We rent small camera aircraft to clubs and halls, where beginners fly them through video goggles and hit things daily. We need a three-rotor craft whose two front rotors tilt, so that it can drive forward with its body and its view level.

1. Quantity: 3,000 a year.
2. The front rotors tilt at least 40 degrees each way from upright, and reach that within 0.2 s.
3. Ready to fly, with its pack, it weighs 320 g.
4. It flies for 0.23 h (14 minutes) on the packs that we own: three-cell lithium, 11.1 V, 1,300 mAh, 70 x 34 x 22 mm, 100 g, XT30 plug.
5. Fully assembled, it goes into our carrying case: 350 mm long, 330 wide and 130 high inside.
6. It taxis on hall floors and can take off rolling. A landing that puts 60 N on any one wheel bends nothing.
7. The blades are guarded at the sides all round. A 20 N push anywhere on a guard's outer edge, from any direction, breaks nothing and lets no blade touch.
8. Our staff change a pack without tools, and a broken guard within ten minutes with hand tools and no soldering.
9. The camera's view is set by hand, without tools, from level to 20 degrees down, and stays there in flight. It sends to our 5.8 GHz goggles; our handsets work on 2.4 GHz.
10. It is used in dry halls and on mown grass, never in rain.
11. Price: 170 US dollars ex works, without pack and handset.
12. The maker should be an ordinary model-aircraft firm with moulding, machining, sheet-metal, printing and electronics assembly in house, and suppliers for tooling, castings, carbon plate, heat treatment, coatings, springs and textiles.

---

**How large the rotors can be**

The case decides this. The front rings start 30 mm from the centre plane, to leave room for the fuselage. A 4 inch propeller in a 118 mm ring makes the craft 296 mm wide. A 5 inch one makes it about 347 wide and at least 335 long, and the case's shorter side ends at 330. A 3 inch propeller would fit easily, but ideal hover power rises as diameter falls, by a third here, and the pack is fixed. So it is 4 inch, on three direct-drive outrunners of 2,500 rpm per volt.

Each rotor gives about 2.1 N at 5 A. The motor then makes 5 x 3.8 = 19 mN m, against 26 continuous. Three rotors lift 6.3 N.

**Where the weight goes**

The rear rotor stands 192 mm behind the tilt axis, so the three share the weight equally when the centre of mass lies 64 mm behind it. The pack is the heaviest piece and is centred at 63. I estimate the whole craft at 373 g, balancing at 51 mm, so each front rotor carries about 37%, or 1.3 N. Tilted 40 degrees, a front rotor still lifts 2.1 x cos 40 = 1.6 N.

**Tilting each rotor by itself**

One cross shaft would tilt both rotors with one servo. But three rotors leave one reaction torque unbalanced, and the craft must also steer. Tilting the front pair by different amounts does both, so each side gets its own 12 g servo.

Hanging a pod straight on the servo's output loses. A 20 N push at the ring's outer edge, 148 mm from the centre plane, would bend a small servo's plastic case. Instead each pod sits on a 4 mm shaft in two 684 ball bearings, 13.6 mm apart between centres, and a 1:1 pair of gears brings in the servo's torque only.

A servo is 27.2 mm long over its spline, and the fuselage is 49 mm wide here, so two don't fit end to end. The left one lies above the axis and the right one below, 12.6 mm off it.

For 40 degrees in 0.2 s the pod needs 70 rad/s2 and a peak of 400 degrees/s. With all its 41 g taken at the ring's edge, that asks 0.041 x 0.059² x 70 = 0.01 N m. The servo gives 0.07 continuously, 0.19 at its peak, and 600 degrees/s. Travel is 45 degrees each way, and a lug under the ring's lip meets a hard stop in the shell's boss at 48.

A 20 N push up or down on the ring's fore or aft edge drives the servo backwards onto that stop. Plastic gears could strip, so the servos have metal ones, which add 5 g to the pair. The lug then gets 20 x 59 / 6.6 = 180 N. Reaching 1.5 mm into the boss, it would bear on 2.2 mm2, at about 80 MPa, and PC-ABS yields near 55. So it reaches 3.3 mm in, for 5.1 mm2 and 35 MPa. That leaves 1.1 mm of boss over the outer bearing, which gets 20 x 129 / 13.6 = 190 N from an upward push on the guard's outer edge: on two walls 4 mm long, about 22 MPa. The lug's 180 N also comes back through this bearing: even if both were at their full at once, 370 N would make 42 MPa.

The push puts 20 x 107.5 = 2,150 N mm on the shaft at the guard's inner bridge. Where the shaft's upper flat begins, 1,510 N mm is left on a section modulus of 3.8 mm3: 400 MPa. Annealed 420 steel yields near 350, so the shaft is hardened to about 1,000.

**A fuselage that is also the bearing housing**

A carbon plate frame is light, but bearings, camera, pack and wheels would each need brackets, and it would still need a cover. At 3,000 a year small injection moulds pay, so two PC-ABS shells with 1.2 mm walls carry everything. Round each pivot the wall swells inward by about 1 mm, because the whole pod hangs there.

Two long mouldings never shrink alike. One close socket near the tail locates the shells, a slot in the nose clocks them, and the other three spigots have 0.3 mm of room all round.

Canopy and belly cover are conical plugs. They centre themselves, and their moulds open along the plug's axis. Since it never flies in rain, the sides have open cooling inlets and the belly has slots.

**Guards, and how they come off**

Each guard is one PC-ABS moulding: ring, motor cup, two spokes and an arm. Left and right front guards are the same piece turned round, which saves a mould. The ring's wall is 1.3 mm, rolled over into a lip for stiffness, and the blade tips run about 2 mm inside it.

A front guard sits on its shaft's flat and is held by one M2 screw. The motor cup has a notch open at the top. Once the propeller and the motor's four screws are off, the motor lifts out and passes down between arm and spoke, with its lead still plugged in. The rear guard is pinned and pinched between the tail's two prongs, which is light and stiff but ties it to the shells.

**Wheels and landings**

Skids can't taxi. Three free-running wheels stand steady on any floor, and the tilting rotors push and steer. A ring at full tilt stays about 29 mm above the floor.

The main wheels hang on one bow of 1.5 mm sheet. At the edge of its flat, 60 N x 23.75 mm on a strip 12 wide gives 317 MPa. The axle stands 13.8 mm ahead of the strip's middle, and that twist brings it to about 360. That rules out 5052, which yields near 190, and calls for 7075-T6, which yields near 500. The tail wheel's middle plane passes through its leg's own screws: 60 x 7 mm on 8 mm of width is 140 MPa, so cheaper 5052 does. Both are laser-cut and bent, because a progressive die doesn't pay at this volume.

The M2 axles are loaded 4.65 mm outside their clamping nuts: 279 N mm, or 830 MPa at the thread's root. Stainless A2-70 would bend, so they are class 12.9, good for about 1,100. The hubs are plain nylon on the screw.

**Pack, boards and leads**

The pack lies on a tray under the canopy, between a rear stop and a braced bulkhead, with 2.5 mm to spare lengthwise. Two magnet pairs hold the canopy, a strap holds the pack, and the XT30 pair lies on top. There is no other main switch.

The boards hang under the tray, behind the belly cover's four screws. One speed controller serves all three motors. The motor leads end in MR30 plugs, reached from below. Each front lead hangs in a slack loop under the arm, then passes under the outer bearing into the fuselage, so tilting flexes the loop only.

The camera turns on its two side screws. Squeezed O-rings hold it, and a fin under the nose moves it through 25 degrees.

**Order of assembly**

Tilt units and front pods go into the open shells. Camera, tray with boards, and rear rotor go into the right shell, and the left one closes over them with six screws. The leads are plugged in from below, then the belly cover goes on with its wheels. Propellers, pack and canopy come last.

**Check against the brief**

- Tilt: travel met, 45 degrees. Time met by calculation, still to be tested in the rotor's wash. The gears' 0.14 mm of backlash leaves about 1.3 degrees of play; if the craft hunts in it on those tests, a light spring must take it up.
- Driving forward with the body level: met by calculation for lift, 1.6 N from a front rotor at 40 degrees against the 1.3 it carries; still to be flown.
- Mass: missed. Bought parts with the pack, but without screws and bearings, take 180 g, and the estimated total is 373 g against 320, to which stronger guards will add. The walls have no strength to give up for it: will the buyer take the heavier craft?
- Flight time: missed in a hover. Three motors at 2.5 A and about 0.35 A for the electronics empty 1.3 Ah in 0.17 h, or 10 minutes. A lithium pack should land with a fifth of its charge, which leaves 8 minutes, and a little less with the weight still to come. Even at 320 g, and so 2.0 A a motor, it would run the pack flat in 0.20 h: will less than 8 minutes do for the buyer?
- Case: met, 311 x 296 x 112 mm, and 120 high with the pods at full tilt.
- Taxiing and rolling take-off: to be tested.
- Landing: met by calculation for legs and axles. The belly cover, which carries the legs, and the shell at the pivots are to be tested.
- Blades guarded at the sides: met, each ring closes all round and reaches above and below the blade tips.
- Push on a guard: missed for an upward or downward push on a front ring's fore or aft edge. Anything over 0.19 / 0.059 = 3 N drives the servo backwards until the stop takes over. The stop holds by calculation, but the servo's metal gears and the plastic pair have still to be proved by driving them backwards. Elsewhere it is to be tested: I estimate that the tip gap closes at 22 N and that the shell's wall bears about 20 N, so there is little margin. A guard that gives way bares a running blade, so ring and pivot wall must be thickened, by an amount still to be worked out and at some cost in weight.
- Pack change: met, no tools.
- Guard change: on the front ones the propeller's nut and five screws are undone, and nothing is unplugged; the time is to be tested. The rear one is missed, since the shells must be parted. It must be screwed on from outside the closed shells, its cup notched for the lead and the lead given slack as in front, and that joint's strength worked out.
- Camera: range met, 25 degrees; its hold in flight is to be tested. A 5.8 GHz transmitter and a 2.4 GHz receiver are aboard.
- Dry use: met; inlets, slots and motors are unsealed. Mown grass is to be tried, because cuttings can get in the same way; if they do, the openings need a mesh.
- Price: not costed. Parts, moulds and assembly must be added up against the 170 dollars before release. Shared front guards, bought micro servos, small moulds and bent sheet legs serve it.
- Maker: met, the drawn parts need moulding, machining, sheet metal and board assembly, with hardening and anodising from suppliers.

**Guards that can't yet take the knocks**

The thicker ring and pivot wall and the rear guard's new joint aren't in the model that follows. The walls, and the proof of the gears, hold up its release because blades are at stake, and the joint does because it alters the shells' moulds.

design.py (build123d, millimetres) builds the pieces and their assembly, and ends with product, the parts list, where each made piece names the folder of its shop programs. Its other words: bodies: what moves as one, the first standing still; joins: how the copies of a body hold; joints: a tree, each at 0 in the pose drawn; holds_by: the pair that keeps a setting, or hand, or load; flexible: thin and springy; stops: copies that meet at the end of a range; couples: gears, screws, belts and cables; rolls: how it runs on the floor; cables: drawn only; order: each copy with the way it comes from, and how far; show: about six seconds of the product at work; along: threaded on before the wire is fixed; in_place: wound, tied or threaded where it sits; yearly: how many are made in a year; spec: the ratings, loads, sizes and flows of such a product; turn: leaves its place by turning; drives: what moves each axis; tools: tool points with their payload; balances: it walks, flies, swims or balances. Part 1 of 2:

FILE: design.py
"""Airframe coordinates: the origin is where the tilt axis crosses the centre plane; x runs to the left wing, y aft, z up."""
import math
from bisect import bisect
from functools import cache
from itertools import accumulate

from build123d import *


# ---- Layout and pose
POD_X, REAR_Y = 89, 192
AXIS_HEIGHT, NOSE_UP = 70.5, 3  # as it stands on its wheels
LEFT_TILT, RIGHT_TILT, TILT_RANGE = 9.5, 8, 45  # degrees forward of neutral
BLADE_ANGLES = (104, 73, 25)  # left, right, rear

# ---- Mouldings
WALL, CANOPY_WALL, DRAFT, LEAD_IN = 1.2, 1, 0.7, 0.4
PILOT, CLEAR, BOSS = 1.6, 2.2, 4.2  # for ST2 tapping screws

# ---- Fuselage. Rows: y, half width, bottom, top, height of the widest line, fullness above and below it
HULL = [(-53, 6.5, -16.5, -1.8, -9, 2.4, 2.6), (-48, 10.8, -20.7, 3.4, -9, 2.2, 2.8), (-43, 13.6, -23.4, 8, -9, 2.1, 3),
        (-32, 18, -27, 16, -8, 2.1, 3.2), (-17, 21.7, -29.2, 24.6, -6, 2.15, 3.5), (0, 24.6, -29.8, 32.4, -4, 2.3, 3.8),
        (22, 27.1, -29.6, 39.4, -3, 2.5, 3.8), (50, 28.8, -29, 43.4, -3, 2.7, 3.4), (87, 27, -28.2, 43.9, -3, 3, 3.2),
        (117, 23, -27.4, 42, -3, 3.8, 3.2), (146, 18, -26.6, 39.2, -3, 4.6, 3.2)]
TAIL = [(126, 13, -25.4, -10, -18, 6, 4), (138, 14, -26.2, -10.2, -18, 6, 5), (155, 11.3, -25.4, -11.8, -19, 6, 5),
        (169, 9, -24.4, -13.2, -19, 6, 5), (178, 10.6, -23.5, -14.2, -19, 6, 5), (185, 10.4, -22.8, -15, -19, 6, 5)]
# The scoop round the rear ring: y and z on the centre line, and how far it sweeps forward at the side walls
SCOOP = [(138.5, 46, 0), (139, 38, 0.5), (136.5, 32, 1), (127.5, 26, 3), (120, 20.5, 6), (115.5, 14, 8), (114.3, 8, 8),
         (117, 2.5, 6), (124, -1.5, 4), (133, -4.5, 3.5), (139, -9, 5), (141, -17, 6), (141, -34, 6)]
SCOOP_BLEND = 4.2
CANOPY_RIM = [(0, -22.6, 21.7), (9, -19, 21.3), (15.5, -8.6, 21.5), (21, 9.5, 22.7), (23.8, 30, 25.2), (25, 50, 27), (24, 70, 30),
              (20.5, 87, 35.3), (13.5, 97.5, 41.2), (0, 101, 43.2)]
BELLY_RIM = [(0, -4.3, -29.7), (13, -3, -28.8), (21, 1, -24.6), (23.5, 8, -21.9), (24.6, 20, -21.9), (24.5, 45, -22.8), (22.3, 75, -23.6),
             (20.7, 88, -23.8), (15.9, 114, -24.7), (11.4, 131, -25.4), (8, 136.8, -25.9), (0, 137.5, -26.6)]
CANOPY_APEX, BELLY_APEX, SEAM = (0, 42, -10), (0, 66, 45), 0.2  # both seats are cones
# Belly cover tabs: outline (y, z), the screw's y and z, and the x of the face behind it
TABS = [([(17.6, -24), (19.3, -15.4), (29.5, -15.7), (31.5, -24)], 25.5, -18.8, 23.8),
        ([(74.6, -25), (77, -17.3), (86, -17.3), (89, -25)], 82, -20, 22.2)]
TAB_LUG = 3.6
BELLY_RIB = ((18.5, 70, -22), 59, 10)  # start, length, angle: it carries the tail leg forward to the screws
VENTS = [(57.2, 35), (72.6, 32), (88, 28.5)]  # y, length; the bind button lies behind the middle one
VENT_WIDTH, AERIAL_Y = 4.5, 37.6
INLET = [(17.5, 2.5), (24, 6.3), (48.5, 4.8), (49, -6.5), (22, -7.3), (18, -4)]
SILL_X = 31
SHELL_SCREWS = [(-29, 10.6), (-8, -21.8), (106.4, 21), (131.5, 34.6), (125.4, -17)]
WELL, WELL_FLOOR, SPIGOT, SPIGOT_FIT = 4.6, 3, 1.5, 0.1
SEAM_DATUM, SEAM_SLOT = SHELL_SCREWS[-1], SHELL_SCREWS[0]  # a close socket locates the shells, and a slot in the nose clocks them
SEAM_PLAY = 0.6  # for unequal shrinkage: along that slot, and all round the other spigots and screws (ISO 273 coarse)
DUCKTAIL_WEB = (131, 139, 26, 34.8)  # joins the last well to the scoop
TAIL_SCREW, PRONG_GAP = (177.3, -19), 3.6
TAIL_CLEAR = 2.4  # ISO 273 medium, in the left prong
TAIL_PINS, TAIL_PIN_D = [(166, -19), (171.5, -19)], 2  # the right shell has both, and holds the rear guard while the left one goes on
TAIL_SPACER = 5  # pinched in a seat between the rear guard's cheeks, so that the screw clamps them solid
TAIL_SLOT = [(9.5, 136), (6.3, 155), (3.85, 171), (3.85, 187)]
PIVOT_END, PIVOT_D = 34.4, (16.4, 14.6)
PIVOT_PAD = (14, 18, 2.2)  # the wall's swelling round the pivot: half length, half height, and the rise of its cone
MAGNETS = [(-15, 17), (96, 34)]  # y, z of the pole faces
MAGNET_D, MAGNET_H, MAGNET_BOSS = 4, 2, 6.1  # two pairs hold 8 N
RAMP = (2.2, 2.6)  # run and rise of the ramps that lead the canopy's bosses onto the magnets
NAIL_NOTCH = (10, 1.4)  # behind the canopy: a nail lifts it off the rear magnet with 4 N

# ---- Camera
CAMERA_AT, CAMERA_RANGE = (-42, -9.5), 25
CAMERA_SIZE, CAMERA_DEPTH, CHEEK, FORK, CRADLE_EDGE = 14, 8, 0.95, 1.35, 5  # 14 mm nano camera
COVER_D, COVER_BACK, COVER_FRONT, COVER_FLAT = 20.5, -7.5, -18, 9.2
FORK_END = 4.4
FRICTION_BORE, FRICTION_CORD, FRICTION_GAP = 6, 1.5, 1.2  # two O-rings, squeezed a fifth between the shells and the cover's forks
NOSE_GAP, DIMPLE_D, DIMPLE_FLOOR = 10.5, 10.4, 12.4  # the dimples have flat floors over the pivots' sockets
CHIN, CHIN_CROWN = [(-7.2, -10.6), (-1, -13.7), (5, -15.6)], 1.5  # on the centre line; its sides rise with the hull's
CHIN_HALF = NOSE_GAP - 0.4
STOP_D = 2.4

# ---- Guards
RING_OUT, RING_IN, RING_TOP, RING_BOTTOM, LIP_BOTTOM, RING_WALL = 59, 52.8, 10.5, -2, 4.3, 1.3
PAD_D, PAD_BOTTOM, MOTOR_Z, CUP_TOP = 23, -16.7, -14.3, -7
MOTOR_PCD = 12  # four M2, the pattern of 13 mm stators
SPOKE_WIDTH, ARM_WIDTH = 5.2, 6.7
ARM_TOP = [(10.4, CUP_TOP), (12, CUP_TOP), (13, 2.3), (34, 2.3), (40, 3), (53.6, 3)]  # the blades pass 1.8 or more above it
SPOKE_TOP = [(10.4, -12.6), (44, 1.8), (53.6, 1.8)]
SPOKE_BOTTOM = [(10.4, PAD_BOTTOM), (13, PAD_BOTTOM), (46, RING_BOTTOM), (53.6, RING_BOTTOM)]
ARM_BOTTOM = [(10.4, PAD_BOTTOM), (12, PAD_BOTTOM), (20, -14.5), (22, -8.5), (38, -3.2), (53.6, -3.2)]
REAR_ARM_BOTTOM = [(10.4, PAD_BOTTOM), (11.7, PAD_BOTTOM), (12.2, -22.4), (28, -22.4), (30, -6), (38, -3.2), (53.6, -3.2)]
KEY_SEAT = 3.8  # from the shaft's axis to the head of a key screw
BRIDGES = [(17.5, 25.5, -KEY_SEAT), (46.5, 50.5, -3.2)]  # from, to, underside
FOOT_Z, LOCK_R = -6, 21.5
LEAD_NOTCH = (35, 3.3)  # angle from the arm, width: open at the top, so that a front motor lifts out with its lead

# ---- Propellers, 4 x 3 inch. Stations: radius, chord, angle, thickness, height over the hub's face
# The root is as thick at its edges as in the middle, and lies in line with the blade's pull, inside the hub
BLADE = [(3.2, 6, 0, 4, 3.9), (10, 9.6, 26, 1.8, 4.1), (18, 13, 23, 1.5, 4.8), (30, 14.8, 19, 1.25, 4.7), (41, 13.9, 15, 1.1, 4.6), (50.5, 11.2, 13, 1, 4.5)]
HUB_D, HUB_H, HUB_Z, PROP_BORE = 10, 6, 2.5, 5.1  # for an M5 motor shaft
PROP_NUT_H, PROP_NUT_FLATS, PROP_NUT_THREAD = 5, 4, 3.2  # DIN 985 M5: its height, and that of its flats and of its thread
EDGE_LAND = 0.8  # the thinnest edge that glass-filled nylon fills

# ---- Tilt drive; heights run along the tilt axis from the centre plane
SHAFT_D, SHAFT_FROM, SHAFT_TO, SHAFT_CHAMFER = 3.99, 6, 75, 0.3  # 1000 MPa at yield: it bears 50 N on a ring's outer edge, more than the guard does
FLAT, FLAT_FROM = 1.2, POD_X - BRIDGES[0][1] - 0.5  # the flats underneath, which a key screw draws onto the gear and onto the guard
BACK, BACK_FROM = 1, 48.5  # the flat on top, under the arm's low back
CLIP_GROOVE, CLIP_D, CLIP_T, CLIP_SLOT = 2.3, 6, 0.6, 0.65  # DIN 6799
MODULE, TEETH, BACKLASH, GEAR_FROM, GEAR_TO, GEAR_HUB = 0.7, 18, 0.14, 12.5, 16.5, 10
CENTRES = MODULE * TEETH
GEAR_END, GEAR_SCREW_X = 7.8, 10.3
KEY_SCREWS = (GEAR_SCREW_X, POD_X - LOCK_R)
BEARING_BORE, BEARING_OD, BEARING_W, SHOULDER_D, SHIM = 4, 9, 4, 7.4, 0.4  # 684
SEAT_D, RIBS_D, RIB_D = 9.06, 8.8, 0.8  # crush ribs grip each outer ring
INNER_BEARING, OUTER_BEARING = GEAR_TO + 0.3, PIVOT_END - BEARING_W
WIRE_WAY_R, WIRE_WAY_ANGLE, WIRE_SLOT, WIRE_MOUTH = 6.25, 33, 6, 24.3  # the motor's lead passes under the outer bearing, and down out of the boss
STOP_ANGLE, LUG_ANGLE, STOP_R, STOP_DEPTH = TILT_RANGE + 3, 14, 5.6, 3.6  # a lug under the ring's lip runs in a rebate in the boss
CARRIER_T, CARRIER_PILOT, CUP_FLOOR = 1.5, 12, 1
CARRIER_SCREWS, CARRIER_CUP = [(-1, 10.7), (3, -10.3)], 6.8  # the cups sit on the shell's bosses
SERVO_BASE, SERVO_LUG, LUG_T, SERVO_TOP, SPLINE_TOP = -11.7, 4.3, 2, 12.3, 15.5
SERVO_CASE, SERVO_WIDTH, SERVO_HOLES = (-6, 17), 11.5, (-8.5, 19.5)  # micro servo: lugs 28 apart, 20-tooth spline of 4.8
SPLINE_D, SPLINE_TEETH = 4.8, 20

# ---- Tray, boards and pack
TRAY_Y, TRAY_HALF, TRAY_PEGS, PEG_D = (23, 100), 19.6, (54, 95), 3
PACK, PACK_Y = (34, 70, 22), 63
BAY = 72.5  # from the rear stop to the bulkhead: it takes packs of up to 72 x 35 x 24
BULKHEAD_Y, BULKHEAD_H, BULKHEAD_BRACE = PACK_Y + PACK[1] / 2 - BAY, 14, 14  # it takes the pack in a nose-first knock
STRAP_Y, STRAP_WIDTH, STRAP_T = 72, 12, 1
WINDOWS, WINDOW = (43, 55, 67, 79, 91), (25, 10, 2)
XT30, XT30_Y, XT30_PITCH = (5.2, 10.2), 50, 5  # the pair lies on top of the pack, on loose leads
STACK_Y, STACK_PITCH, BOARD_HOLE = 78, 30.5, 2.2  # 30.5 mm flight stack pattern
ESC_Z, SPACER = -8, 6
ESC_SIZE, ESC_SHIFT, ESC_T = (38, 66), -4.5, 1.2
FC_SIZE, FC_SHIFT, FC_T = (36, 48), -4, 1
FC_Z = ESC_Z - ESC_T - SPACER
VTX_Y, VTX_Z, VTX_PITCH = 31.5, -5.5, 20
STACK = [(x * STACK_PITCH / 2, y * STACK_PITCH / 2) for x in (-1, 1) for y in (-1, 1)]
BOARD_CORNER = 3
MR30, MR30_PITCH, MR30_BACK, MR30_MOUTH, MR30_GRIP = (11.5, 5), 3.5, 4.2, 13.2, 7  # MR30PW, measured from its row of pins
MR30_PEGS = [(-6.5, 10), (6.5, 10)]
PLUG_FIT = 0.02
# Where the leads meet the boards, in each board's own coordinates
MOTOR_SOCKETS = [(x, ESC_SHIFT + facing * (ESC_SIZE[1] / 2 - MR30_MOUTH), facing) for x, facing in ((10.5, -1), (-10.5, -1), (0, 1))]  # left, right, rear
PACK_PADS, ESC_SOCKET = [(9.8, 24), (15.8, 24)], (-13, 23)
FC_SOCKETS = {"right servo": (-10.8, -24.9), "camera": (-3.95, -24.9), "video": (3.45, -24.9), "left servo": (10.8, -24.9), "speed controller": (6.3, 16.9)}
ANTENNA_SOCKETS = [(8, 8.6), (14.4, 9)]
PHASE_D, PACK_D, CORE_D = 1.5, 1.8, 0.7  # silicone wire of 24 AWG, thin-walled wire of 18 and 30 AWG
PLUG_Z, SOCKET_Z = ESC_Z - ESC_T - MR30[1] / 2, FC_Z - FC_T - 1.5

# ---- Landing gear
WHEEL_D, WHEEL_W, HUB_FACE, HUB_BARREL, HUB_W = 26, 10.4, 16.5, 15, 9
MAIN_AXLE, TAIL_AXLE = (-2, -57.7), (143.6, -50.05)
SHEET, SEAT_Z, LEG_X, EYE = 1.5, -27.3, 37.5, 4
BOW_Y, BOW_KNEE_Y, BOW_FLAT, BOW_SCREW_X = (5.8, 17.8), (-0.3, 10.2), 20, 10
BOW_BENDS = [(22, 6), (68, 12)]  # angle, inside radius; each leg springs back from 70 N
TAIL_LEG_Y, TAIL_LEG_X, TAIL_LEG_EDGE, TAIL_LEG_SCREWS = (125.5, 137.5), -6.25, 3.5, (128.3, 133.5)
NUT_H, LOCK_NUT_H, END_PLAY = 1.6, 2.2, 0.15  # M2; the axle stands two pitches through a lock nut of up to 2.8


# ---------------------------------------------------------------- Tool bodies
def cone(start, end, d, draft=DRAFT):
    """A round body of diameter d at start, which widens toward end."""
    run = Vector(end) - Vector(start)
    plane, wider = Plane(start, z_dir=run), run.length * math.tan(math.radians(draft))
    return Solid.make_cone(d / 2, d / 2 + wider, run.length, plane) if draft else Solid.make_cylinder(d / 2, run.length, plane)


def pin(y, z, x0, x1, d, draft=DRAFT):
    return cone((x0, y, z), (x1, y, z), d, draft)


def post(x, y, z0, z1, d, draft=DRAFT):
    return cone((x, y, z0), (x, y, z1), d, draft)


def pilot(floor, mouth, d=PILOT):
    """A cored hole for a tapping screw."""
    return cone(floor, mouth, d - 0.06, 0.6)


def lead_in(mouth, inward, d, size=LEAD_IN):
    """The chamfer at the mouth of a bore."""
    return cone(Vector(mouth) + Vector(inward) * size, mouth, d, 45)


def peg(y, z, root, tip, d, size=LEAD_IN):
    """A pin across the aircraft, with a chamfered tip."""
    neck = tip - math.copysign(size, tip - root)
    return pin(y, z, root, neck, d, 0) + pin(y, z, neck, tip, d, -45)


def sector(inner, outer, half_angle, x0, x1):
    """Part of a ring round the x axis, half_angle to each side of the top."""
    return Solid.revolve(Face(Wire.make_polygon([(x0, 0, inner), (x1, 0, inner), (x1, 0, outer), (x0, 0, outer)])), 2 * half_angle, Axis.X).rotate(Axis.X, -half_angle)


def bearing_seat(mouth, floor, ribs=(6, 15, 360)):
    """A ribbed bore along z, with its lead-in. ribs: their number, the first one's angle, and the angle that they share."""
    with BuildPart() as bore:
        add(post(0, 0, floor, mouth, SEAT_D, 0.6))
        with PolarLocations((RIBS_D + RIB_D) / 2, *ribs):
            add(post(0, 0, floor, mouth, RIB_D, 0), mode=Mode.SUBTRACT)
        add(lead_in((0, 0, mouth), (0, 0, math.copysign(1, floor - mouth)), RIBS_D - 0.1, 0.6))
    return bore.part.solid()


def lug(y0, y1, z0, z1, x0, x1):
    """A bar across the aircraft that widens from x0 toward x1."""
    return block(y0, y1, z0, z1, x0, x1, DRAFT).moved(Plane.YZ.location)


def slab(plane, outline, start, end):
    """An outline in a plane, drawn out from start to end along its normal."""
    return Solid.extrude(plane.offset(start) * Face(Wire.make_polygon(outline)), plane.z_dir * (end - start))


def block(x0, x1, y0, y1, z0, z1, draft=0.0):
    """A box that widens from z0 toward z1."""
    if not draft:
        return Solid.make_box(x1 - x0, y1 - y0, abs(z1 - z0), Plane((x0, y0, min(z0, z1))))
    more = abs(z1 - z0) * math.tan(math.radians(draft))
    return Solid.make_loft([Wire.make_polygon([(x0 - m, y0 - m, z), (x1 + m, y0 - m, z), (x1 + m, y1 + m, z), (x0 - m, y1 + m, z)])
                            for z, m in ((z0, 0), (z1, more))], ruled=True)


def row_at(rows, y):
    """The row at y, on a smooth curve through the listed ones."""
    def rate(i):
        a, b, c = rows[max(i - 1, 0)], rows[i], rows[min(i + 1, len(rows) - 1)]
        p, q = b[0] - a[0], c[0] - b[0]
        return [((v - u) * q / p + (w - v) * p / q if p and q else w - u) / (p + q) for u, v, w in zip(a, b, c)]

    k = min(max(bisect([r[0] for r in rows], y) - 1, 0), len(rows) - 2)
    h = rows[k + 1][0] - rows[k][0]
    t = (y - rows[k][0]) / h
    return [(1 + 2 * t) * (1 - t) ** 2 * a + t * (1 - t) ** 2 * h * p + t * t * (3 - 2 * t) * b + t * t * (t - 1) * h * q
            for a, b, p, q in zip(rows[k], rows[k + 1], rate(k), rate(k + 1))]


def half_section(rows, y, inset, count=16, lean=0.025):
    """The left half of the outline at y, inset under the skin. Deck and belly lean away from the seam, for draft."""
    _, wide, low, high, mid, above, below = row_at(rows, y)
    steep = [math.hypot(1, b - a) for a, b in zip(row_at(rows, y - 0.5), row_at(rows, y + 0.5))]
    wide, low, high = wide - inset * steep[1], low + inset * steep[2], high - inset * steep[3]
    fine = []
    for reach, power, turns in ((high - mid, above, range(200)), (low - mid, below, range(200, -1, -1))):
        for k in turns:
            out, up = (abs(f(k * math.pi / 400)) ** (2 / power) for f in (math.sin, math.cos))
            fine.append(Vector(wide * out, y, mid + (reach - math.copysign(lean * wide * out, reach)) * up))
    run = [0, *accumulate((b - a).length for a, b in zip(fine, fine[1:]))]
    spots = [(bisect(run, s := run[-1] * k / count) - 1, s) for k in range(1, count)]
    points = [fine[0], *(fine[i] + (fine[i + 1] - fine[i]) * ((s - run[i]) / (run[i + 1] - run[i])) for i, s in spots), fine[-1]]
    ways = [Vector(way, 0, -1.2 * lean) * (run[-1] / count) for way in (1, -1)]
    return Wire([Edge.make_spline(points, ways, parameters=list(range(count + 1)), scale=False), Edge.make_line(points[-1], points[0])])


def scoop(inset):
    """All that lies behind the scooped rear wall."""
    sections = []
    for x in (-2, 10, 22, 34):
        line = Edge.make_spline([(x, y - sweep * x * abs(x) / 22 ** 2, z) for y, z, sweep in SCOOP])
        points = [line @ (k / 24) + (line % (k / 24)).cross(Vector(1, 0, 0)) * (inset + 0.03 * x) for k in range(25)]
        back = Wire.make_polygon([points[-1], (x, 160, points[-1].Z), (x, 160, points[0].Z), points[0]], close=False)
        sections.append(Wire([Edge.make_spline(points, parameters=list(range(25))), *back.edges()]))
    return Solid.make_loft(sections)


@cache
def skin(inset=0.0):
    """The left half of the fuselage, or the room that lies inset under it."""
    front, back = HULL[0][0], HULL[-1][0]
    with BuildPart() as body:
        add(Solid.make_loft([half_section(HULL, front + (back - front) * (k / 23) ** 1.25, inset) for k in range(24)]))
        add(scoop(inset), mode=Mode.SUBTRACT)
        fillet([e for e in body.edges() if e.center().Y > 100 and e.bounding_box().max.X > 5], SCOOP_BLEND - inset)
    return body.part.solid()


@cache
def tail(inset=0.0):
    """The left half of the tail boom."""
    front, back = TAIL[0][0] - inset, TAIL[-1][0] + inset
    return Solid.make_loft([half_section(TAIL, front + (back - front) * k / 11, inset) for k in range(12)])


def seat(rim, apex, near, far, lift=0.0):
    """The cone from apex through a rim, between two heights."""
    apex, loop = Vector(apex), [*map(Vector, rim), *(Vector(-x, y, z) for x, y, z in rim[-2:0:-1])]
    steps = [0, *accumulate((b - a).length for a, b in zip(loop, [*loop[1:], loop[0]]))]
    first = len(rim) + 2
    loop, steps = loop[first:] + loop[:first], [s - steps[first] for s in steps[first:-1]] + [s + steps[-1] - steps[first] for s in steps[:first + 1]]
    return Solid.make_loft([Wire([Edge.make_spline([apex + (p - apex) * ((z - apex.Z) / (p.Z - apex.Z)) + Vector(0, 0, lift) for p in loop], periodic=True, parameters=steps)])
                            for z in (near, far)], ruled=True)


def both_sides(half):
    return [half, half.mirror(Plane.YZ)]


def rounded_outline(outline, radius, grow):
    with BuildSketch(Plane.YZ) as sketch:
        Polygon(*outline[::-1], align=None)
        fillet(sketch.vertices(), radius)
        offset(amount=grow)
    return sketch.sketch.face()


def inlet(grow, draft):
    """The cooling inlet's outline, drawn outward through the side wall."""
    return Solid.make_loft([(Pos(22 + out, 0, 0) * rounded_outline(INLET, 1.5, grow + out * math.tan(math.radians(draft)))).outer_wire() for out in (0, 11)], ruled=True)


# ---------------------------------------------------------------- Shells (both are drawn as left ones; side -1 is mirrored at the end)
@cache
def shell_outside():
    with BuildPart() as sill:
        add(inlet(WALL + 0.15, -DRAFT))
        split(bisect_by=Plane((SILL_X, 0, -8.5), z_dir=(1, 0, 0.33)), keep=Keep.BOTTOM)
    with BuildPart() as body:
        add(skin())
        add(tail())
        add(sill.part)
        with Locations(Plane.YZ.offset(21)):
            Cone(PIVOT_D[0] / 2, PIVOT_D[1] / 2, PIVOT_END - 21, align=(Align.CENTER, Align.CENTER, Align.MIN))
    return body.part.solid()


@cache
def shell_room():
    """The room inside a shell, with the openings that lie along the seam."""
    y, z = CAMERA_AT
    with BuildPart() as room:
        add(skin(WALL))
        add(tail(WALL))
        add(seat(CANOPY_RIM, CANOPY_APEX, 12, 48))
        add(seat(BELLY_RIM, BELLY_APEX, -19, -33))
        add([slab(Plane.YZ, outline, 15, 32) for outline, *_ in TABS])
        add(slab(Plane.XY, [(-1, TAIL_SLOT[0][1]), *TAIL_SLOT, (-1, TAIL_SLOT[-1][1])], -30, -9.4))
        add(post(0, REAR_Y, -30, -9, PAD_D + 0.5, 0))
        add(slab(Plane.YZ, [(-60, -4.3), (y + 7.5, -4.3), (y + 7.5, -32), (-60, -32)], -1, NOSE_GAP))
        add(block(-1, 14, -60, -47.2, -32, -4.3))
        add(cone((0, -60, z), (0, -45.5, z), COVER_D + 0.8, 0))
        add(slab(Plane.XY, [(-1, -36), (2.4, -36), (2.4, y + 7.5), (0.9, y + 9.5), (0.9, -19), (-1, -19)], -32, -24))  # the flared slot for the cradle's fin
        add(block(-1, NAIL_NOTCH[0] / 2, CANOPY_RIM[-1][1] - 3, CANOPY_RIM[-1][1] + NAIL_NOTCH[1], 40, 46))
    return room.part.solid()


def camera_stops():
    """Two ribs: the camera's back meets the upper one when level, the cradle's back edge the lower one at full tilt."""
    (y, z), reach, turn = CAMERA_AT, CRADLE_EDGE + STOP_D / 2, math.radians(CAMERA_RANGE)
    back, inner = y + CAMERA_DEPTH / 2 + 0.04, CAMERA_SIZE / 2 + 0.1
    low_y, low_z = y + reach * math.cos(turn) + 9 * math.sin(turn), z + reach * math.sin(turn) - 9 * math.cos(turn)
    return [lug(back, back + 5, z + 5.4, z + 7.4, 4.5, 20), pin(low_y, low_z, inner, 20, STOP_D), lug(low_y, low_y + 4, low_z - 1, low_z + 1, inner, 20)]


def magnet_lug(along, top, way):
    """A bar across the canopy's opening, with a ramp on its outer side."""
    half, (run, rise) = MAGNET_BOSS / 2 + 0.1, RAMP
    outline = [(-half, -3), (half, -3), (half + run + 0.9, rise - 0.8), (half + run, rise), (half, 0), (-half, 0)]
    with BuildSketch() as section:
        Polygon(*[(along + way * y, top + z) for y, z in outline][::way], align=None)
    wider = offset(section.sketch, 24 * math.tan(math.radians(DRAFT)), kind=Kind.INTERSECTION)
    return Solid.make_loft([(Plane.YZ.offset(x) * end).face().outer_wire() for x, end in ((0, section.sketch), (24, wider))], ruled=True)


def wall_x(y, z):
    """The inside of the side wall."""
    _, wide, low, high, mid, above, below = row_at(HULL, y)
    reach, power = (high - WALL - mid, above) if z > mid else (low + WALL - mid, below)
    return (wide - WALL) * (1 - ((z - mid) / reach) ** power) ** (1 / power)


def pivot_pad():
    """The side wall carries the whole pod: it thickens inward toward the pivot boss, without a step."""
    (long, high, rise), steps, sections = PIVOT_PAD, [1.1 * k / 5 for k in range(-5, 6)], []
    for u in steps:
        points = [Vector(wall_x(u * long, v * high) - rise * (1 - math.hypot(u, v, 0.2)), u * long, v * high) for v in steps]
        back = Wire.make_polygon([points[-1], *((PIVOT_END, p.Y, p.Z) for p in (points[-1], points[0])), points[0]], close=False)
        sections.append(Wire([Edge.make_spline(points, parameters=steps), *back.edges()]))
    return Solid.make_loft(sections)


def shell_bosses(side):
    """What stands on the inside of a shell."""
    (y, z), fork = CAMERA_AT, CAMERA_SIZE / 2 + CHEEK + FORK
    bosses = [pin(0, 0, INNER_BEARING + CARRIER_T, 27, CARRIER_PILOT + 2.2), pivot_pad(),
              *(pin(along, -down * side, INNER_BEARING, 27, BOSS) for down, along in CARRIER_SCREWS),
              *(pin(along, -WALL / 2, TRAY_HALF + 0.1, 30, PEG_D + 2.4) for along in TRAY_PEGS),
              *(magnet_lug(*at, way) for at, way in zip(MAGNETS, (-1, 1))),
              pin(y, z, fork + 0.25, 12, FRICTION_BORE, 0), pin(y, z, fork + FRICTION_GAP, 12, FRICTION_BORE + 2 * FRICTION_CORD),
              pin(y, z, DIMPLE_FLOOR - 1.05, 19, DIMPLE_D - 0.6, 16), *camera_stops()]
    for at in TAIL_PINS[:1 if side > 0 else 2]:
        bosses += [pin(*at, PRONG_GAP, 11, BOSS), peg(*at, PRONG_GAP, 1, TAIL_PIN_D)]
    for outline, along, height, face in TABS:
        bosses.append(pin(along, height, face - 4, 30, TAB_LUG))
        bosses.append(lug(along - TAB_LUG / 2 + 0.1, along + TAB_LUG / 2 - 0.1, height, outline[1][1] + 1.8, face - 4, 30))
    if side > 0:
        return bosses + [pin(*at, 0, 30, WELL + 2.1) for at in SHELL_SCREWS] + [pin(*TAIL_SCREW, PRONG_GAP, 12, WELL + 2), lug(*DUCKTAIL_WEB, 0, 30)]
    return bosses + [pin(*at, 0, 30, BOSS, 0.5) for at in SHELL_SCREWS] + [pin(*TAIL_SCREW, PRONG_GAP, 12, BOSS)]


def wire_way():
    """A groove for the motor's lead along the bottom of the pivot boss, which flares into the fuselage."""
    with BuildPart() as groove:
        add([pin(0, 0, OUTER_BEARING - WALL, 16, 2 * WIRE_WAY_R + 0.1), pin(0, 0, WIRE_MOUTH, 16, 2 * WIRE_WAY_R, 45)])
        add(lug(-WIRE_SLOT / 2, WIRE_SLOT / 2, -9, -3, OUTER_BEARING - WALL, 16), mode=Mode.INTERSECT)
    return groove.part.solid()


def seam_hole(at, x0, x1, d, fit, draft=0):
    """A hole in the left shell for a spigot or screw of diameter d: close at the datum, a slot that points to it in the nose, and open elsewhere."""
    if at != SEAM_SLOT:
        return pin(*at, x0, x1, d + (fit if at == SEAM_DATUM else SEAM_PLAY), draft)
    run = Vector(SEAM_DATUM) - Vector(at)
    with BuildPart() as slot:
        with BuildSketch(Plane.YZ.offset(x0)), Locations(at):
            SlotCenterToCenter(SEAM_PLAY, d + fit, rotation=math.degrees(math.atan2(run.Y, run.X)))
        extrude(amount=x1 - x0, taper=-draft)
    return slot.part.solid()


def shell_sockets(side):
    """The holes in those bosses that open inward."""
    y, z = CAMERA_AT
    holes = [pin(0, 0, 16, OUTER_BEARING - WALL, CARRIER_PILOT + 0.3, -0.5),
             *(pilot((INNER_BEARING + 4.5, along, -down * side), (INNER_BEARING - 1, along, -down * side)) for down, along in CARRIER_SCREWS),
             *(pin(along, -WALL / 2, row_at(HULL, along)[1] - 1.6, TRAY_HALF - 1, PEG_D + 0.08, 0.6) for along in TRAY_PEGS),
             *(post(0, along, top - MAGNET_H, top + 1, MAGNET_D + 0.1, 0) for along, top in MAGNETS),
             pin(y, z, 9, DIMPLE_FLOOR - 1, 4, 0), lead_in((CAMERA_SIZE / 2 + CHEEK + FORK + 0.2, y, z), (1, 0, 0), 4),
             wire_way()]
    if side > 0:
        return holes + [seam_hole(at, -1, SPIGOT, BOSS, SPIGOT_FIT) + seam_hole(at, LEAD_IN, 0, BOSS, SPIGOT_FIT, 45) for at in SHELL_SCREWS]
    return holes + [pilot((5, *at), (0, *at)) for at in SHELL_SCREWS] + [pilot((9.5, *TAIL_SCREW), (2, *TAIL_SCREW))]


def shell_pockets(side):
    """What is sunk into a shell from outside."""
    y, z = CAMERA_AT
    with BuildPart() as dimple:
        add(pin(y, z, DIMPLE_FLOOR, 19, DIMPLE_D - 2, 15).rotate(Axis((0, y, z), (1, 0, 0)), 90))
        add(block(0, 22, y - 9, y + 9, z - 0.55, z + 0.55), mode=Mode.SUBTRACT)
    pockets = [*dimple.part.solids(), inlet(0.02, DRAFT),
               bearing_seat(PIVOT_END, OUTER_BEARING, (5, -46, 340)).moved(Plane.YZ.location), pin(0, 0, OUTER_BEARING - WALL - 0.01, OUTER_BEARING, SHOULDER_D, 2),
               sector(3, WIRE_WAY_R, WIRE_WAY_ANGLE, OUTER_BEARING - WALL - 0.01, PIVOT_END + 1).rotate(Axis.X, 180),
               sector(STOP_R, 9, STOP_ANGLE + LUG_ANGLE, PIVOT_END - STOP_DEPTH, PIVOT_END + 1)]
    for outline, along, height, face in TABS:
        pockets += [slab(Plane.YZ, outline, face, 32), pilot((face - 4, along, height), (face, along, height), 1.35)]
    if side > 0:
        for at in SHELL_SCREWS:
            pockets += [pin(*at, WELL_FLOOR, 32, WELL), seam_hole(at, SPIGOT, WELL_FLOOR, 2, CLEAR - 2)]
        floor = PRONG_GAP + 1.55
        pockets += [pin(*TAIL_SCREW, floor, 32, WELL), pin(*TAIL_SCREW, PRONG_GAP, floor, TAIL_CLEAR, 0)]
    return pockets


def shell_spigots(side):
    """The right shell's bosses reach across the seam and locate the left one."""
    return [peg(*at, 0, -SPIGOT, BOSS) - pin(*at, 0, -2, PILOT + 0.05, 2) for at in SHELL_SCREWS] if side < 0 else []


@cache
def shell_hollow(side):
    with BuildPart() as hollow:
        add(shell_room())
        add(shell_bosses(side), mode=Mode.SUBTRACT)
        add(shell_sockets(side))
    return hollow.part


def make_shell(side):
    with BuildPart() as shell:
        add(shell_outside())
        add(shell_hollow(side), mode=Mode.SUBTRACT)
        add(shell_pockets(side), mode=Mode.SUBTRACT)
        if side < 0:
            add(shell_spigots(side))
            mirror(about=Plane.YZ, mode=Mode.REPLACE)
    return shell.part


def make_left_shell():
    return make_shell(1)


def make_right_shell():
    return make_shell(-1)


# ---------------------------------------------------------------- Canopy and belly cover
def canopy_seat():
    return seat(CANOPY_RIM, CANOPY_APEX, 12, 48, SEAM)


def canopy_bosses():
    return [post(0, along, top, top + 12, MAGNET_BOSS) for along, top in MAGNETS]


@cache
def canopy_hollow():
    """Each boss is cored to the skin above its magnet."""
    with BuildPart() as hollow:
        add(skin(CANOPY_WALL))
        for boss, (along, top) in zip(canopy_bosses(), MAGNETS):
            add(boss - post(0, along, top, top + MAGNET_H, MAGNET_D + 0.1, 0) - post(0, along, top, top + 12, MAGNET_D - 0.6, -DRAFT), mode=Mode.SUBTRACT)
    return hollow.part.solids().sort_by(SortBy.VOLUME)[-1]


def make_canopy():
    with BuildPart() as canopy:
        add(skin())
        add(canopy_seat().fuse(*canopy_bosses()), mode=Mode.INTERSECT)
        add(canopy_hollow(), mode=Mode.SUBTRACT)
        mirror(about=Plane.YZ)
    return canopy.part


def leg_screws():
    return [(BOW_SCREW_X, sum(BOW_Y) / 2), *((0, along) for along in TAIL_LEG_SCREWS)]


def leg_bosses():
    return [post(x, y, SEAT_Z + 6.1, -30, BOSS) for x, y in leg_screws()]


def tab_outlines():
    return [[(y + dy, z - SEAM) for (y, z), dy in zip(corners, (SEAM, SEAM, -SEAM, -SEAM))] for corners, *_ in TABS]


def belly_seat():
    return seat(BELLY_RIM, BELLY_APEX, -19, -33, -2 * SEAM)


@cache
def belly_skin():
    """The skin, with the flat seats of the legs."""
    with BuildPart() as body:
        add(skin())
        add(block(-1, 30, BOW_Y[0] - 0.3, BOW_Y[1] + 0.3, SEAT_Z, -34, 2), mode=Mode.SUBTRACT)
        add(block(-5, 4.5, TAIL_LEG_Y[0], TAIL_LEG_Y[1] - 1.5, SEAT_Z, -26.2, 2) & block(0, 9, 0, 150, -30, 0))
    return body.part.solid()


def belly_pockets():
    with BuildPart() as pockets:
        with BuildSketch(Plane.XY.offset(-32)):
            for along, length in VENTS:
                with Locations((0, along)):
                    SlotOverall(length, VENT_WIDTH)
            with Locations((0, AERIAL_Y)):
                Circle(1.5)
        extrude(amount=7)
        add([pilot((x, y, SEAT_Z + 5.1), (x, y, SEAT_Z - 1)) for x, y in leg_screws()])
    return pockets.part.solids()


@cache
def belly_hollow():
    with BuildPart() as hollow:
        add(skin(WALL))
        add(block(-1, 30, BOW_Y[0] - 1.5, BOW_Y[1] + 1.5, SEAT_Z + WALL, -33, 2), mode=Mode.SUBTRACT)
        add(leg_bosses(), mode=Mode.SUBTRACT)
        start, length, angle = BELLY_RIB
        add(Pos(start) * Rot(0, 0, angle) * block(-0.55, 0.55, 0, length, 0, -8, DRAFT), mode=Mode.SUBTRACT)
        for _, along, height, face in TABS:
            add(block(face - 0.08, 32, along - 2.8, along + 2.8, -30, -10, -0.55), mode=Mode.SUBTRACT)
            add(block(14, face, along - TAB_LUG / 2 - 0.2, along + TAB_LUG / 2 + 0.2, height - TAB_LUG / 2 - 0.1, -10, 0.55))
    return hollow.part.solids().sort_by(SortBy.VOLUME)[-1]


def tab_holes():
    return [pin(along, height, face, face + 1, 1.9, 0) + pin(along, height, face + 1, 60, 3.5, 0.5) for _, along, height, face in TABS]


def make_belly_cover():
    with BuildPart() as cover:
        add(belly_seat())
        add([leg_bosses()[-1], *(slab(Plane.YZ, outline, 15, 32) for outline in tab_outlines())])
        add(belly_skin(), mode=Mode.INTERSECT)
        add(belly_hollow(), mode=Mode.SUBTRACT)
        add([*belly_pockets(), *tab_holes()], mode=Mode.SUBTRACT)
        mirror(about=Plane.YZ)
    return cover.part


# ---------------------------------------------------------------- Guards (the rotor's axis is z, the arm points to +x)
def beam(outline, width, draft=DRAFT):
    """A side outline (radius, z) as a beam that is width wide at z = 0 and widens downward."""
    half = lambda z: width / 2 - z * math.tan(math.radians(draft))
    return slab(Plane.XZ, outline, -5, 5) & slab(Plane.YZ, [(-half(-30), -30), (half(-30), -30), (half(12), 12), (-half(12), 12)], 0, 60)


def spoke_channel():
    (r0, z0), (r1, z1), _ = SPOKE_TOP
    return beam([(12.4, -25), (12.4, z0 - 0.4), (r1 + 0.3, z1 - WALL), (51.7, z1 - WALL), (51.7, -25)], SPOKE_WIDTH - 2 * WALL)


def arm_channel():
    """Open underneath: it takes the tilt shaft, or the rear motor's wires."""
    bore, step = SHAFT_D + 0.06, POD_X - BACK_FROM - 0.3
    with BuildPart() as channel:
        add(beam([(8.5, -26), (8.5, 0), (55, 0), (55, -26)], bore))
        add([pin(0, 0, step, 55, bore, 0), block(12, step, -bore / 2, bore / 2, 0, BACK + 0.03)])
    return channel.part


def spacer_seat():
    """The tail spacer slides up between the rear guard's cheeks until it stops in line with the screw."""
    r, z, half = REAR_Y - TAIL_SCREW[0], TAIL_SCREW[1], TAIL_SPACER / 2 - 0.02
    return cone((r, -half, z), (r, half, z), 4.05, 0) + block(r - 2.025, r + 2.025, -half, half, z, -26, DRAFT)


def motor_screws():
    return [(MOTOR_PCD / 2 * math.cos(a), MOTOR_PCD / 2 * math.sin(a)) for a in map(math.radians, (45, 135, 225, 315))]


def tail_holes():
    return [(TAIL_SCREW, CLEAR), *((at, TAIL_PIN_D + 0.1) for at in TAIL_PINS)]


def make_guard(front):
    bead = (RING_OUT - RING_IN - 0.2) / 2
    mid_r, mid_z, bore = RING_OUT - bead, RING_TOP - bead, SHAFT_D + 0.06
    with BuildPart() as spoke:
        add(beam([*SPOKE_TOP, *SPOKE_BOTTOM[::-1]], SPOKE_WIDTH))
        add(spoke_channel(), mode=Mode.SUBTRACT)
        for z, r, deep, wide in ((RING_BOTTOM, 52.8, 2.2, SPOKE_WIDTH), (FOOT_Z, 53.4, 1.2, 3)):
            with BuildSketch(Plane.XY.offset(z)), Locations((r, 0)):
                Rectangle(deep, wide)
        loft()
        add(beam([(53.5, FOOT_Z), (54.6, FOOT_Z), (58.3, LIP_BOTTOM), (58.3, 8.5), (mid_r, 9.9), (53.5, 8.5)], 1.3, -DRAFT))
    with BuildPart() as guard:
        with BuildSketch(Plane.XZ):
            with BuildLine():
                Polyline((mid_r - bead, mid_z), (RING_IN, RING_BOTTOM), (RING_IN + RING_WALL, RING_BOTTOM), (mid_r - bead + RING_WALL, mid_z))
                ThreePointArc((mid_r - bead + RING_WALL, mid_z), (mid_r, RING_TOP - RING_WALL), (RING_OUT - RING_WALL, mid_z))
                Polyline((RING_OUT - RING_WALL, mid_z), (RING_OUT - RING_WALL + 0.05, LIP_BOTTOM), (RING_OUT + 0.05, LIP_BOTTOM), (RING_OUT, mid_z))
                ThreePointArc((RING_OUT, mid_z), (mid_r, RING_TOP), (mid_r - bead, mid_z))
            make_face()
        revolve(axis=Axis.Z)
        add(post(0, 0, CUP_TOP, PAD_BOTTOM, PAD_D - 0.2))
        add([spoke.part.rotate(Axis.Z, turn) for turn in (120, 240)])
        add(beam([*ARM_TOP, *(ARM_BOTTOM if front else REAR_ARM_BOTTOM)[::-1]], ARM_WIDTH))
        add(post(0, 0, MOTOR_Z, CUP_TOP + 1, PAD_D - 2.8), mode=Mode.SUBTRACT)
        add(arm_channel(), mode=Mode.SUBTRACT)
        # Two bridges carry the shaft; the mould reaches them through windows in the arm's back. The one nearer the motor is a key for the shaft's flat.
        for (start, end, under), top in zip(BRIDGES, (-FLAT, 0)):
            add(block(start, end, -2.4, 2.4, under, top) - pin(0, 0, 30, 55, bore, 0))
            add(block(start - 0.5, end + 0.5, -bore / 2, bore / 2, 0, ARM_TOP[-1][1] + 1), mode=Mode.SUBTRACT)
        for x, y in motor_screws():
            add([post(x, y, PAD_BOTTOM, MOTOR_Z, CLEAR, 0), post(x, y, PAD_BOTTOM, PAD_BOTTOM + 0.8, 4.3, 0)], mode=Mode.SUBTRACT)
        if front:
            add(post(0, 0, PAD_BOTTOM, MOTOR_Z, 3, 0), mode=Mode.SUBTRACT)
            add([post(LOCK_R, 0, -KEY_SEAT, 0, CLEAR, 0), lead_in((POD_X - PIVOT_END - SHIM, 0, 0), (-1, 0, 0), bore, 0.3)], mode=Mode.SUBTRACT)
            add(pin(0, 0, 54.4, 61, PIVOT_D[0] - 0.4, 0), mode=Mode.SUBTRACT)  # the lip clears the shell's boss
            add(sector(STOP_R + 0.25, RING_TOP, LUG_ANGLE, RING_IN + WALL, POD_X - PIVOT_END + STOP_DEPTH - 0.3) & post(0, 0, 0, RING_TOP - 1, 2 * RING_OUT, 0))
            angle, width = LEAD_NOTCH
            add(block(9, 13, -width / 2, width / 2, MOTOR_Z, CUP_TOP + 1, DRAFT).rotate(Axis.Z, angle), mode=Mode.SUBTRACT)
        else:
            add([spacer_seat(), *(cone((REAR_Y - y, -5, z), (REAR_Y - y, 5, z), d, 0) for (y, z), d in tail_holes())], mode=Mode.SUBTRACT)
    return guard.part


def make_front_guard():
    return make_guard(True)


def make_rear_guard():
    return make_guard(False)


# ---------------------------------------------------------------- Propellers
def blade_plane(radius, angle, height):
    """A station's plane; its x runs along the chord to the leading edge."""
    return Plane((radius, 0, height), x_dir=(0, math.cos(math.radians(angle)), math.sin(math.radians(angle))), z_dir=(1, 0, 0))


def make_propeller(hand):
    """hand 1 turns anticlockwise, seen from above."""
    with BuildPart() as blade:
        for radius, chord, angle, thick, height in BLADE:
            edge = thick if radius < HUB_D / 2 else EDGE_LAND
            land = Vector(math.sin(math.radians(angle)), math.cos(math.radians(angle))) * edge / 2
            nose, trail, half, camber = Vector(chord / 2, 0), Vector(-chord / 2, 0), edge / 2, thick - edge
            with BuildSketch(blade_plane(radius, angle, height)):
                with BuildLine():
                    Bezier(nose + land, (0.3 * chord, half + 1.45 * camber), (-0.1 * chord, half + 1.1 * camber), trail + land)
                    Line(trail + land, trail - land)
                    Bezier(trail - land, (-0.1 * chord, -half), (0.3 * chord, -half - 0.05), nose - land)
                    ThreePointArc(nose - land, nose + (0.6 * half, 0), nose + land)
                make_face()
        loft()
    with BuildPart() as propeller:
        add([post(0, 0, z, HUB_H / 2, HUB_D - 0.1, 1) for z in (0, HUB_H)])
        add([blade.part, blade.part.rotate(Axis.Z, 180)])
        add([post(0, 0, -1, HUB_H + 1, PROP_BORE, 0), lead_in((0, 0, 0), (0, 0, 1), PROP_BORE, 0.3)], mode=Mode.SUBTRACT)
        if hand < 0:
            mirror(about=Plane.XZ, mode=Mode.REPLACE)
    return propeller.part


def make_propeller_ccw():
    return make_propeller(1)


def make_propeller_cw():
    return make_propeller(-1)


# ---------------------------------------------------------------- Tilt drive (z runs outward along the tilt axis, +x points down)
def make_tilt_shaft():
    with BuildPart() as shaft:
        add(post(0, 0, SHAFT_FROM, SHAFT_TO, SHAFT_D, 0))
        chamfer(shaft.edges().filter_by(GeomType.CIRCLE), SHAFT_CHAMFER)
        add(Pos(0, 0, GEAR_END - CLIP_SLOT) * make_ring(CLIP_GROOVE, CLIP_D, CLIP_SLOT), mode=Mode.SUBTRACT)
        add([block(FLAT, 3, -3, 3, *span) for span in ((0, INNER_BEARING), (FLAT_FROM, SHAFT_TO + 1))], mode=Mode.SUBTRACT)
        add(block(-3, -BACK, -3, 3, BACK_FROM, SHAFT_TO + 1), mode=Mode.SUBTRACT)
        add([pin(0, along, -3, 3, 2, 0) for along in KEY_SCREWS], mode=Mode.SUBTRACT)
    return shaft.part


@cache
def gear_outline():
    """Involute teeth of 20 degrees; one points to +x."""
    pitch, angle = CENTRES / 2, math.radians(20)
    base, root, tip = pitch * math.cos(angle), pitch - 1.25 * MODULE, pitch + MODULE
    roll = lambda r: math.tan(a := math.acos(min(base / r, 1))) - a
    half = lambda r: (math.pi * MODULE - BACKLASH) / (4 * pitch) + roll(pitch) - roll(r)
    polar = lambda r, a: (r * math.cos(a), r * math.sin(a))
    with BuildSketch() as outline:
        with BuildLine():
            for k in range(TEETH):
                mid, step = 2 * math.pi * k / TEETH, 2 * math.pi / TEETH
                for way in (-1, 1):
                    Line(*(polar(r, mid + way * half(r)) for r in (root, base)))
                    Spline(*(polar(r, mid + way * half(r)) for r in (base, (base + pitch) / 2, pitch, (pitch + tip) / 2, tip)))
                RadiusArc(polar(tip, mid - half(tip)), polar(tip, mid + half(tip)), -tip)
                RadiusArc(polar(root, mid + half(root)), polar(root, mid + step - half(root)), -root)
        make_face()
    return outline.sketch


def spline_outline(d):
    return [((d / 2 - 0.25 * (k % 2)) * math.cos(k * math.pi / SPLINE_TEETH), (d / 2 - 0.25 * (k % 2)) * math.sin(k * math.pi / SPLINE_TEETH)) for k in range(2 * SPLINE_TEETH)]

def make_shaft_gear(drilled=True):
    with BuildPart() as gear:
        extrude(Pos(0, 0, GEAR_FROM) * gear_outline(), GEAR_TO - GEAR_FROM, dir=(0, 0, 1))
        add([post(0, 0, GEAR_END, GEAR_FROM, GEAR_HUB), post(0, 0, GEAR_TO, INNER_BEARING, 5.5, 0)])
        add(block(KEY_SEAT + 0.025, 6, -6, 6, GEAR_FROM, GEAR_END, 0.6), mode=Mode.SUBTRACT)
        add(post(0, 0, GEAR_END, INNER_BEARING, SHAFT_D + 0.03, 0.55) - block(FLAT, 3, -3, 3, GEAR_END, INNER_BEARING, -0.55), mode=Mode.SUBTRACT)
        add(lead_in((0, 0, INNER_BEARING), (0, 0, -1), SHAFT_D + 0.2, 0.25), mode=Mode.SUBTRACT)
        if drilled:
            add(pin(0, GEAR_SCREW_X, 1, 6, CLEAR, 0), mode=Mode.SUBTRACT)
    return gear.part


def make_servo_gear():
    with BuildPart() as gear:
        extrude(Pos(0, 0, GEAR_FROM) * gear_outline(), GEAR_TO - GEAR_FROM, dir=(0, 0, 1))
        add(slab(Plane.XY, spline_outline(SPLINE_D + 0.04), GEAR_FROM, SPLINE_TOP), mode=Mode.SUBTRACT)
        Hole(CLEAR / 2)
    return gear.part


def servo_gear_room():
    return post(-CENTRES, 0, GEAR_FROM - 0.3, INNER_BEARING + CARRIER_T, CENTRES + 2 * MODULE + 0.6) & block(-20, -8, -10, 0, 0, 20)


def make_servo_carrier():
    lugs = [(-CENTRES, along) for along in SERVO_HOLES]
    with BuildPart() as carrier:
        with BuildSketch(Plane.XY.offset(INNER_BEARING)):
            Circle(CARRIER_PILOT / 2 + 1.5)
            for a, b in ((CARRIER_SCREWS[1], lugs[0]), ((0, -3), (-5, -9)), (CARRIER_SCREWS[0], lugs[1]), *(((0, 0), at) for at in CARRIER_SCREWS)):
                SlotCenterPoint((Vector(a) + Vector(b)) / 2, b, 4.8)
            with Locations(*CARRIER_SCREWS):
                Circle(CARRIER_CUP / 2)
        extrude(amount=CARRIER_T)
        for at in CARRIER_SCREWS:
            add(post(*at, INNER_BEARING - CUP_FLOOR, INNER_BEARING, CARRIER_CUP, 0))
            add([post(*at, 0, INNER_BEARING, CLEAR, 0), post(*at, INNER_BEARING, 20, BOSS + 0.15, 3)], mode=Mode.SUBTRACT)
        floor = INNER_BEARING + BEARING_W  # the pilot's chamfer leads it into the shell, and leaves room for the motor's lead
        add([post(0, 0, floor, INNER_BEARING + CARRIER_T, CARRIER_PILOT + 0.05), post(0, 0, floor, floor + WALL, CARRIER_PILOT + 0.05, -45)])
        add([post(*at, SERVO_LUG + LUG_T, INNER_BEARING, BOSS - 0.2) for at in lugs])
        for start, cup in zip(lugs, CARRIER_SCREWS[::-1]):  # a rib from each post to its cup
            run = Vector(cup) - Vector(start)
            add(Plane(start, x_dir=run).location * block(0, run.length - 2.7, -0.65, 0.65, GEAR_FROM, INNER_BEARING, DRAFT))
        add([bearing_seat(INNER_BEARING, INNER_BEARING + BEARING_W), post(0, 0, 0, 30, SHOULDER_D, 0)], mode=Mode.SUBTRACT)
        add([pilot((*at, SERVO_LUG + LUG_T + 4.8), (*at, SERVO_LUG)) for at in lugs], mode=Mode.SUBTRACT)
        add(servo_gear_room(), mode=Mode.SUBTRACT)
    return carrier.part


def make_servo_case():
    (front, back), half = SERVO_CASE, SERVO_WIDTH / 2
    with BuildPart() as case:
        add(block(-half, half, front, back, SERVO_BASE, SERVO_TOP - 3.5))
        fillet(case.edges().filter_by(Axis.Z), 1)
        add(block(-half, half, SERVO_HOLES[0] - 2, SERVO_HOLES[1] + 2, SERVO_LUG, SERVO_LUG + LUG_T))
        add([post(0, 0, 0, SERVO_TOP, SERVO_WIDTH - 0.4, 0), post(0, 6, 0, SERVO_TOP, 5.5, 0)])
        add([post(0, along, 0, 10, CLEAR, 0) for along in SERVO_HOLES], mode=Mode.SUBTRACT)
        add(post(0, 0, SERVO_TOP - 5, SERVO_TOP, 5.05, 0), mode=Mode.SUBTRACT)
    return case.part


def make_servo_output():
    with BuildPart() as output:
        add(post(0, 0, SERVO_TOP - 4.95, SERVO_TOP, 5, 0))
        add(slab(Plane.XY, spline_outline(SPLINE_D), SERVO_TOP, SPLINE_TOP))
        add(post(0, 0, SPLINE_TOP - 4.5, SPLINE_TOP, 2, 0), mode=Mode.SUBTRACT)
    return output.part


# ---------------------------------------------------------------- Camera (around its pivot)
def make_camera():
    half = CAMERA_SIZE / 2
    with BuildPart() as camera:
        Box(CAMERA_SIZE, CAMERA_DEPTH, CAMERA_SIZE)
        fillet(camera.edges().filter_by(Axis.Y), 1)
        add([cone((0, 0, 0), (0, -9, 0), 10, 0), cone((0, -9, 0), (0, -13.5, 0), 12, 0)])
        add(cone((0, -12.5, 0), (0, -13.5, 0), 5, 65), mode=Mode.SUBTRACT)
        add(both_sides(pin(0, 0, half - 3.3, half, 2, 0)), mode=Mode.SUBTRACT)
    return camera.part


def chin_line(x=0.0, rise=0.0):
    """The chin's underside at x, or a line that much above it."""
    return [(y, z + rise + CHIN_CROWN * (x / CHIN_HALF) ** 2) for y, z in CHIN]


def make_camera_cradle():
    inner = CAMERA_SIZE / 2
    with BuildPart() as cradle:
        for x in (-CHIN_HALF, 0, CHIN_HALF):
            under, over = chin_line(x), chin_line(x, 1.3)
            with BuildSketch(Plane.YZ.offset(x)):
                with BuildLine():
                    ThreePointArc(*under)
                    Line(under[-1], over[-1])
                    ThreePointArc(*over[::-1])
                    Line(over[0], under[0])
                make_face()
        loft()
        add(block(-0.65, 0.65, -CAMERA_DEPTH / 2, CRADLE_EDGE, -inner, -20, -0.6) & slab(Plane.YZ, [(-4, 0), (-4, -11.6), (-1, -13.2), (CRADLE_EDGE, -15), (CRADLE_EDGE, 0)], -1, 1))
        add(slab(Plane.YZ, [(-1.2, -13), (3.6, -21.6), (4.7, -21.6), (CRADLE_EDGE, -15)], -0.65, 0.65))
        cheek = slab(Plane.YZ, [(-4, -10.8), (-1, -12.3), (CRADLE_EDGE + 0.1, -14.1), (CRADLE_EDGE - 0.05, 4), (CLEAR / 2 + 0.05, 4), (CLEAR / 2, 0),
                                (-CLEAR / 2, 0), (-CLEAR / 2 - 0.05, 4), (-3.7, 4)], 0, 10)
        cheek &= block(inner + 0.06, inner + CHEEK - 0.05, -9, 9, 4, -16, 0.5)
        add(both_sides(cheek - pin(0, 0, 0, 10, CLEAR, 0)))
    return cradle.part


def make_camera_cover():
    radius, inner = COVER_D / 2, CAMERA_SIZE / 2 + CHEEK
    with BuildPart() as cover:
        with BuildSketch():
            with BuildLine():
                Polyline((radius - 2, COVER_FRONT + 2.4), (radius - 0.2, COVER_FRONT + 4.4), (radius, COVER_BACK), (radius - 1.1, COVER_BACK),
                         (radius - 1.3, COVER_FRONT + 4.8), (radius - 2.6, COVER_FRONT + 3.35))
                TangentArc((0, COVER_FRONT + 1.1), (radius - 2.6, COVER_FRONT + 3.35), tangent=(1, 0))
                TangentArc((0, COVER_FRONT), (radius - 2, COVER_FRONT + 2.4), tangent=(1, 0))
                Line((0, COVER_FRONT), (0, COVER_FRONT + 1.1))
            make_face()
        revolve(axis=Axis.Y)
        # Each side is a flat between two facets, which run out into the round and fall away to the dome
        flat = COVER_FLAT / 2
        pad = Solid.make_loft([Wire.make_polygon([(x, y, way * z) for way in (1, -1) for x, z in ((back, flat), (toe, toe), (out, flat))[::way]])
                               for y, back, toe, out in ((COVER_BACK, inner, 7, radius + 0.05), (COVER_FRONT + 4.4, inner - 0.1, 6.9, radius - 0.1),
                                                         (COVER_FRONT + 2.7, 7, 5.6, radius - 1.9))], ruled=True)
        fork = slab(Plane.YZ, [(COVER_BACK, flat), (FORK_END, flat - 0.2), (FORK_END, CLEAR / 2 + 0.1), (0, CLEAR / 2), (0, -CLEAR / 2), (FORK_END, -CLEAR / 2 - 0.1),
                               (FORK_END, 0.2 - flat), (COVER_BACK, -flat)], 0, 12)
        fork &= slab(Plane.XY, [(inner, COVER_BACK), (inner + FORK + 0.07, COVER_BACK), (inner + FORK - 0.04, FORK_END), (inner + 0.11, FORK_END)], -5, 5)
        add(both_sides(pad))
        add(both_sides(fork - pin(0, 0, 0, 10, CLEAR, 0)))
    return cover.part


# ---------------------------------------------------------------- Tray, boards and pack
def make_battery_tray():
    (front, back), mid = TRAY_Y, -WALL / 2
    with BuildPart() as tray:
        add(block(-TRAY_HALF + 0.5, TRAY_HALF - 0.5, front, back, -WALL, 0))
        for end in (mid + 3, mid - 3):
            add(both_sides(block(TRAY_HALF - WALL, TRAY_HALF, front, back, mid, end, -DRAFT)))
        add(block(-12, 12, PACK_Y + PACK[1] / 2, PACK_Y + PACK[1] / 2 + WALL, 0, 4, -DRAFT))
        add(block(-TRAY_HALF + 0.3, TRAY_HALF - 0.3, BULKHEAD_Y - 1.35, BULKHEAD_Y, 0, BULKHEAD_H, -DRAFT))
        brace = slab(Plane.YZ, [(front, 0), (BULKHEAD_Y - 1, BULKHEAD_H), (BULKHEAD_Y, BULKHEAD_H), (BULKHEAD_Y + BULKHEAD_BRACE, 0)], 0, 30)
        add(both_sides(brace & block(TRAY_HALF - WALL, TRAY_HALF, front, back, mid, BULKHEAD_H, -0.55)))
        for along in TRAY_PEGS:
            add(both_sides(pin(along, mid, TRAY_HALF - 0.5, TRAY_HALF + 3, PEG_D, 0) + pin(along, mid, TRAY_HALF + 3, TRAY_HALF + 3.5, PEG_D, -40)))
        add([post(across, STACK_Y + along, ESC_Z, -WALL, BOSS) for across, along in STACK])
        add(both_sides(post(VTX_PITCH / 2, VTX_Y, VTX_Z, -WALL, BOSS)))
        add([pilot((across, STACK_Y + along, -WALL), (across, STACK_Y + along, ESC_Z)) for across, along in STACK], mode=Mode.SUBTRACT)
        add(both_sides(pilot((VTX_PITCH / 2, VTX_Y, -1), (VTX_PITCH / 2, VTX_Y, VTX_Z))), mode=Mode.SUBTRACT)
        add(both_sides(block(PACK[0] / 2, TRAY_HALF - WALL, STRAP_Y - STRAP_WIDTH / 2 - 0.6, STRAP_Y + STRAP_WIDTH / 2 + 0.6, -WALL, 0)), mode=Mode.SUBTRACT)
        with BuildSketch(), Locations(*((0, along) for along in WINDOWS)):
            RectangleRounded(*WINDOW)
        extrude(amount=-WALL, mode=Mode.SUBTRACT)
    return tray.part


def make_board(size, shift, thickness, wire_holes=()):
    with BuildPart() as board:
        with BuildSketch():
            with Locations((0, shift)):
                RectangleRounded(*size, BOARD_CORNER)
            with Locations(*STACK):
                Circle(BOARD_HOLE / 2, mode=Mode.SUBTRACT)
            for spots, d in wire_holes:
                with Locations(*spots):
                    Circle(d / 2, mode=Mode.SUBTRACT)
        extrude(amount=thickness)
    return board.part
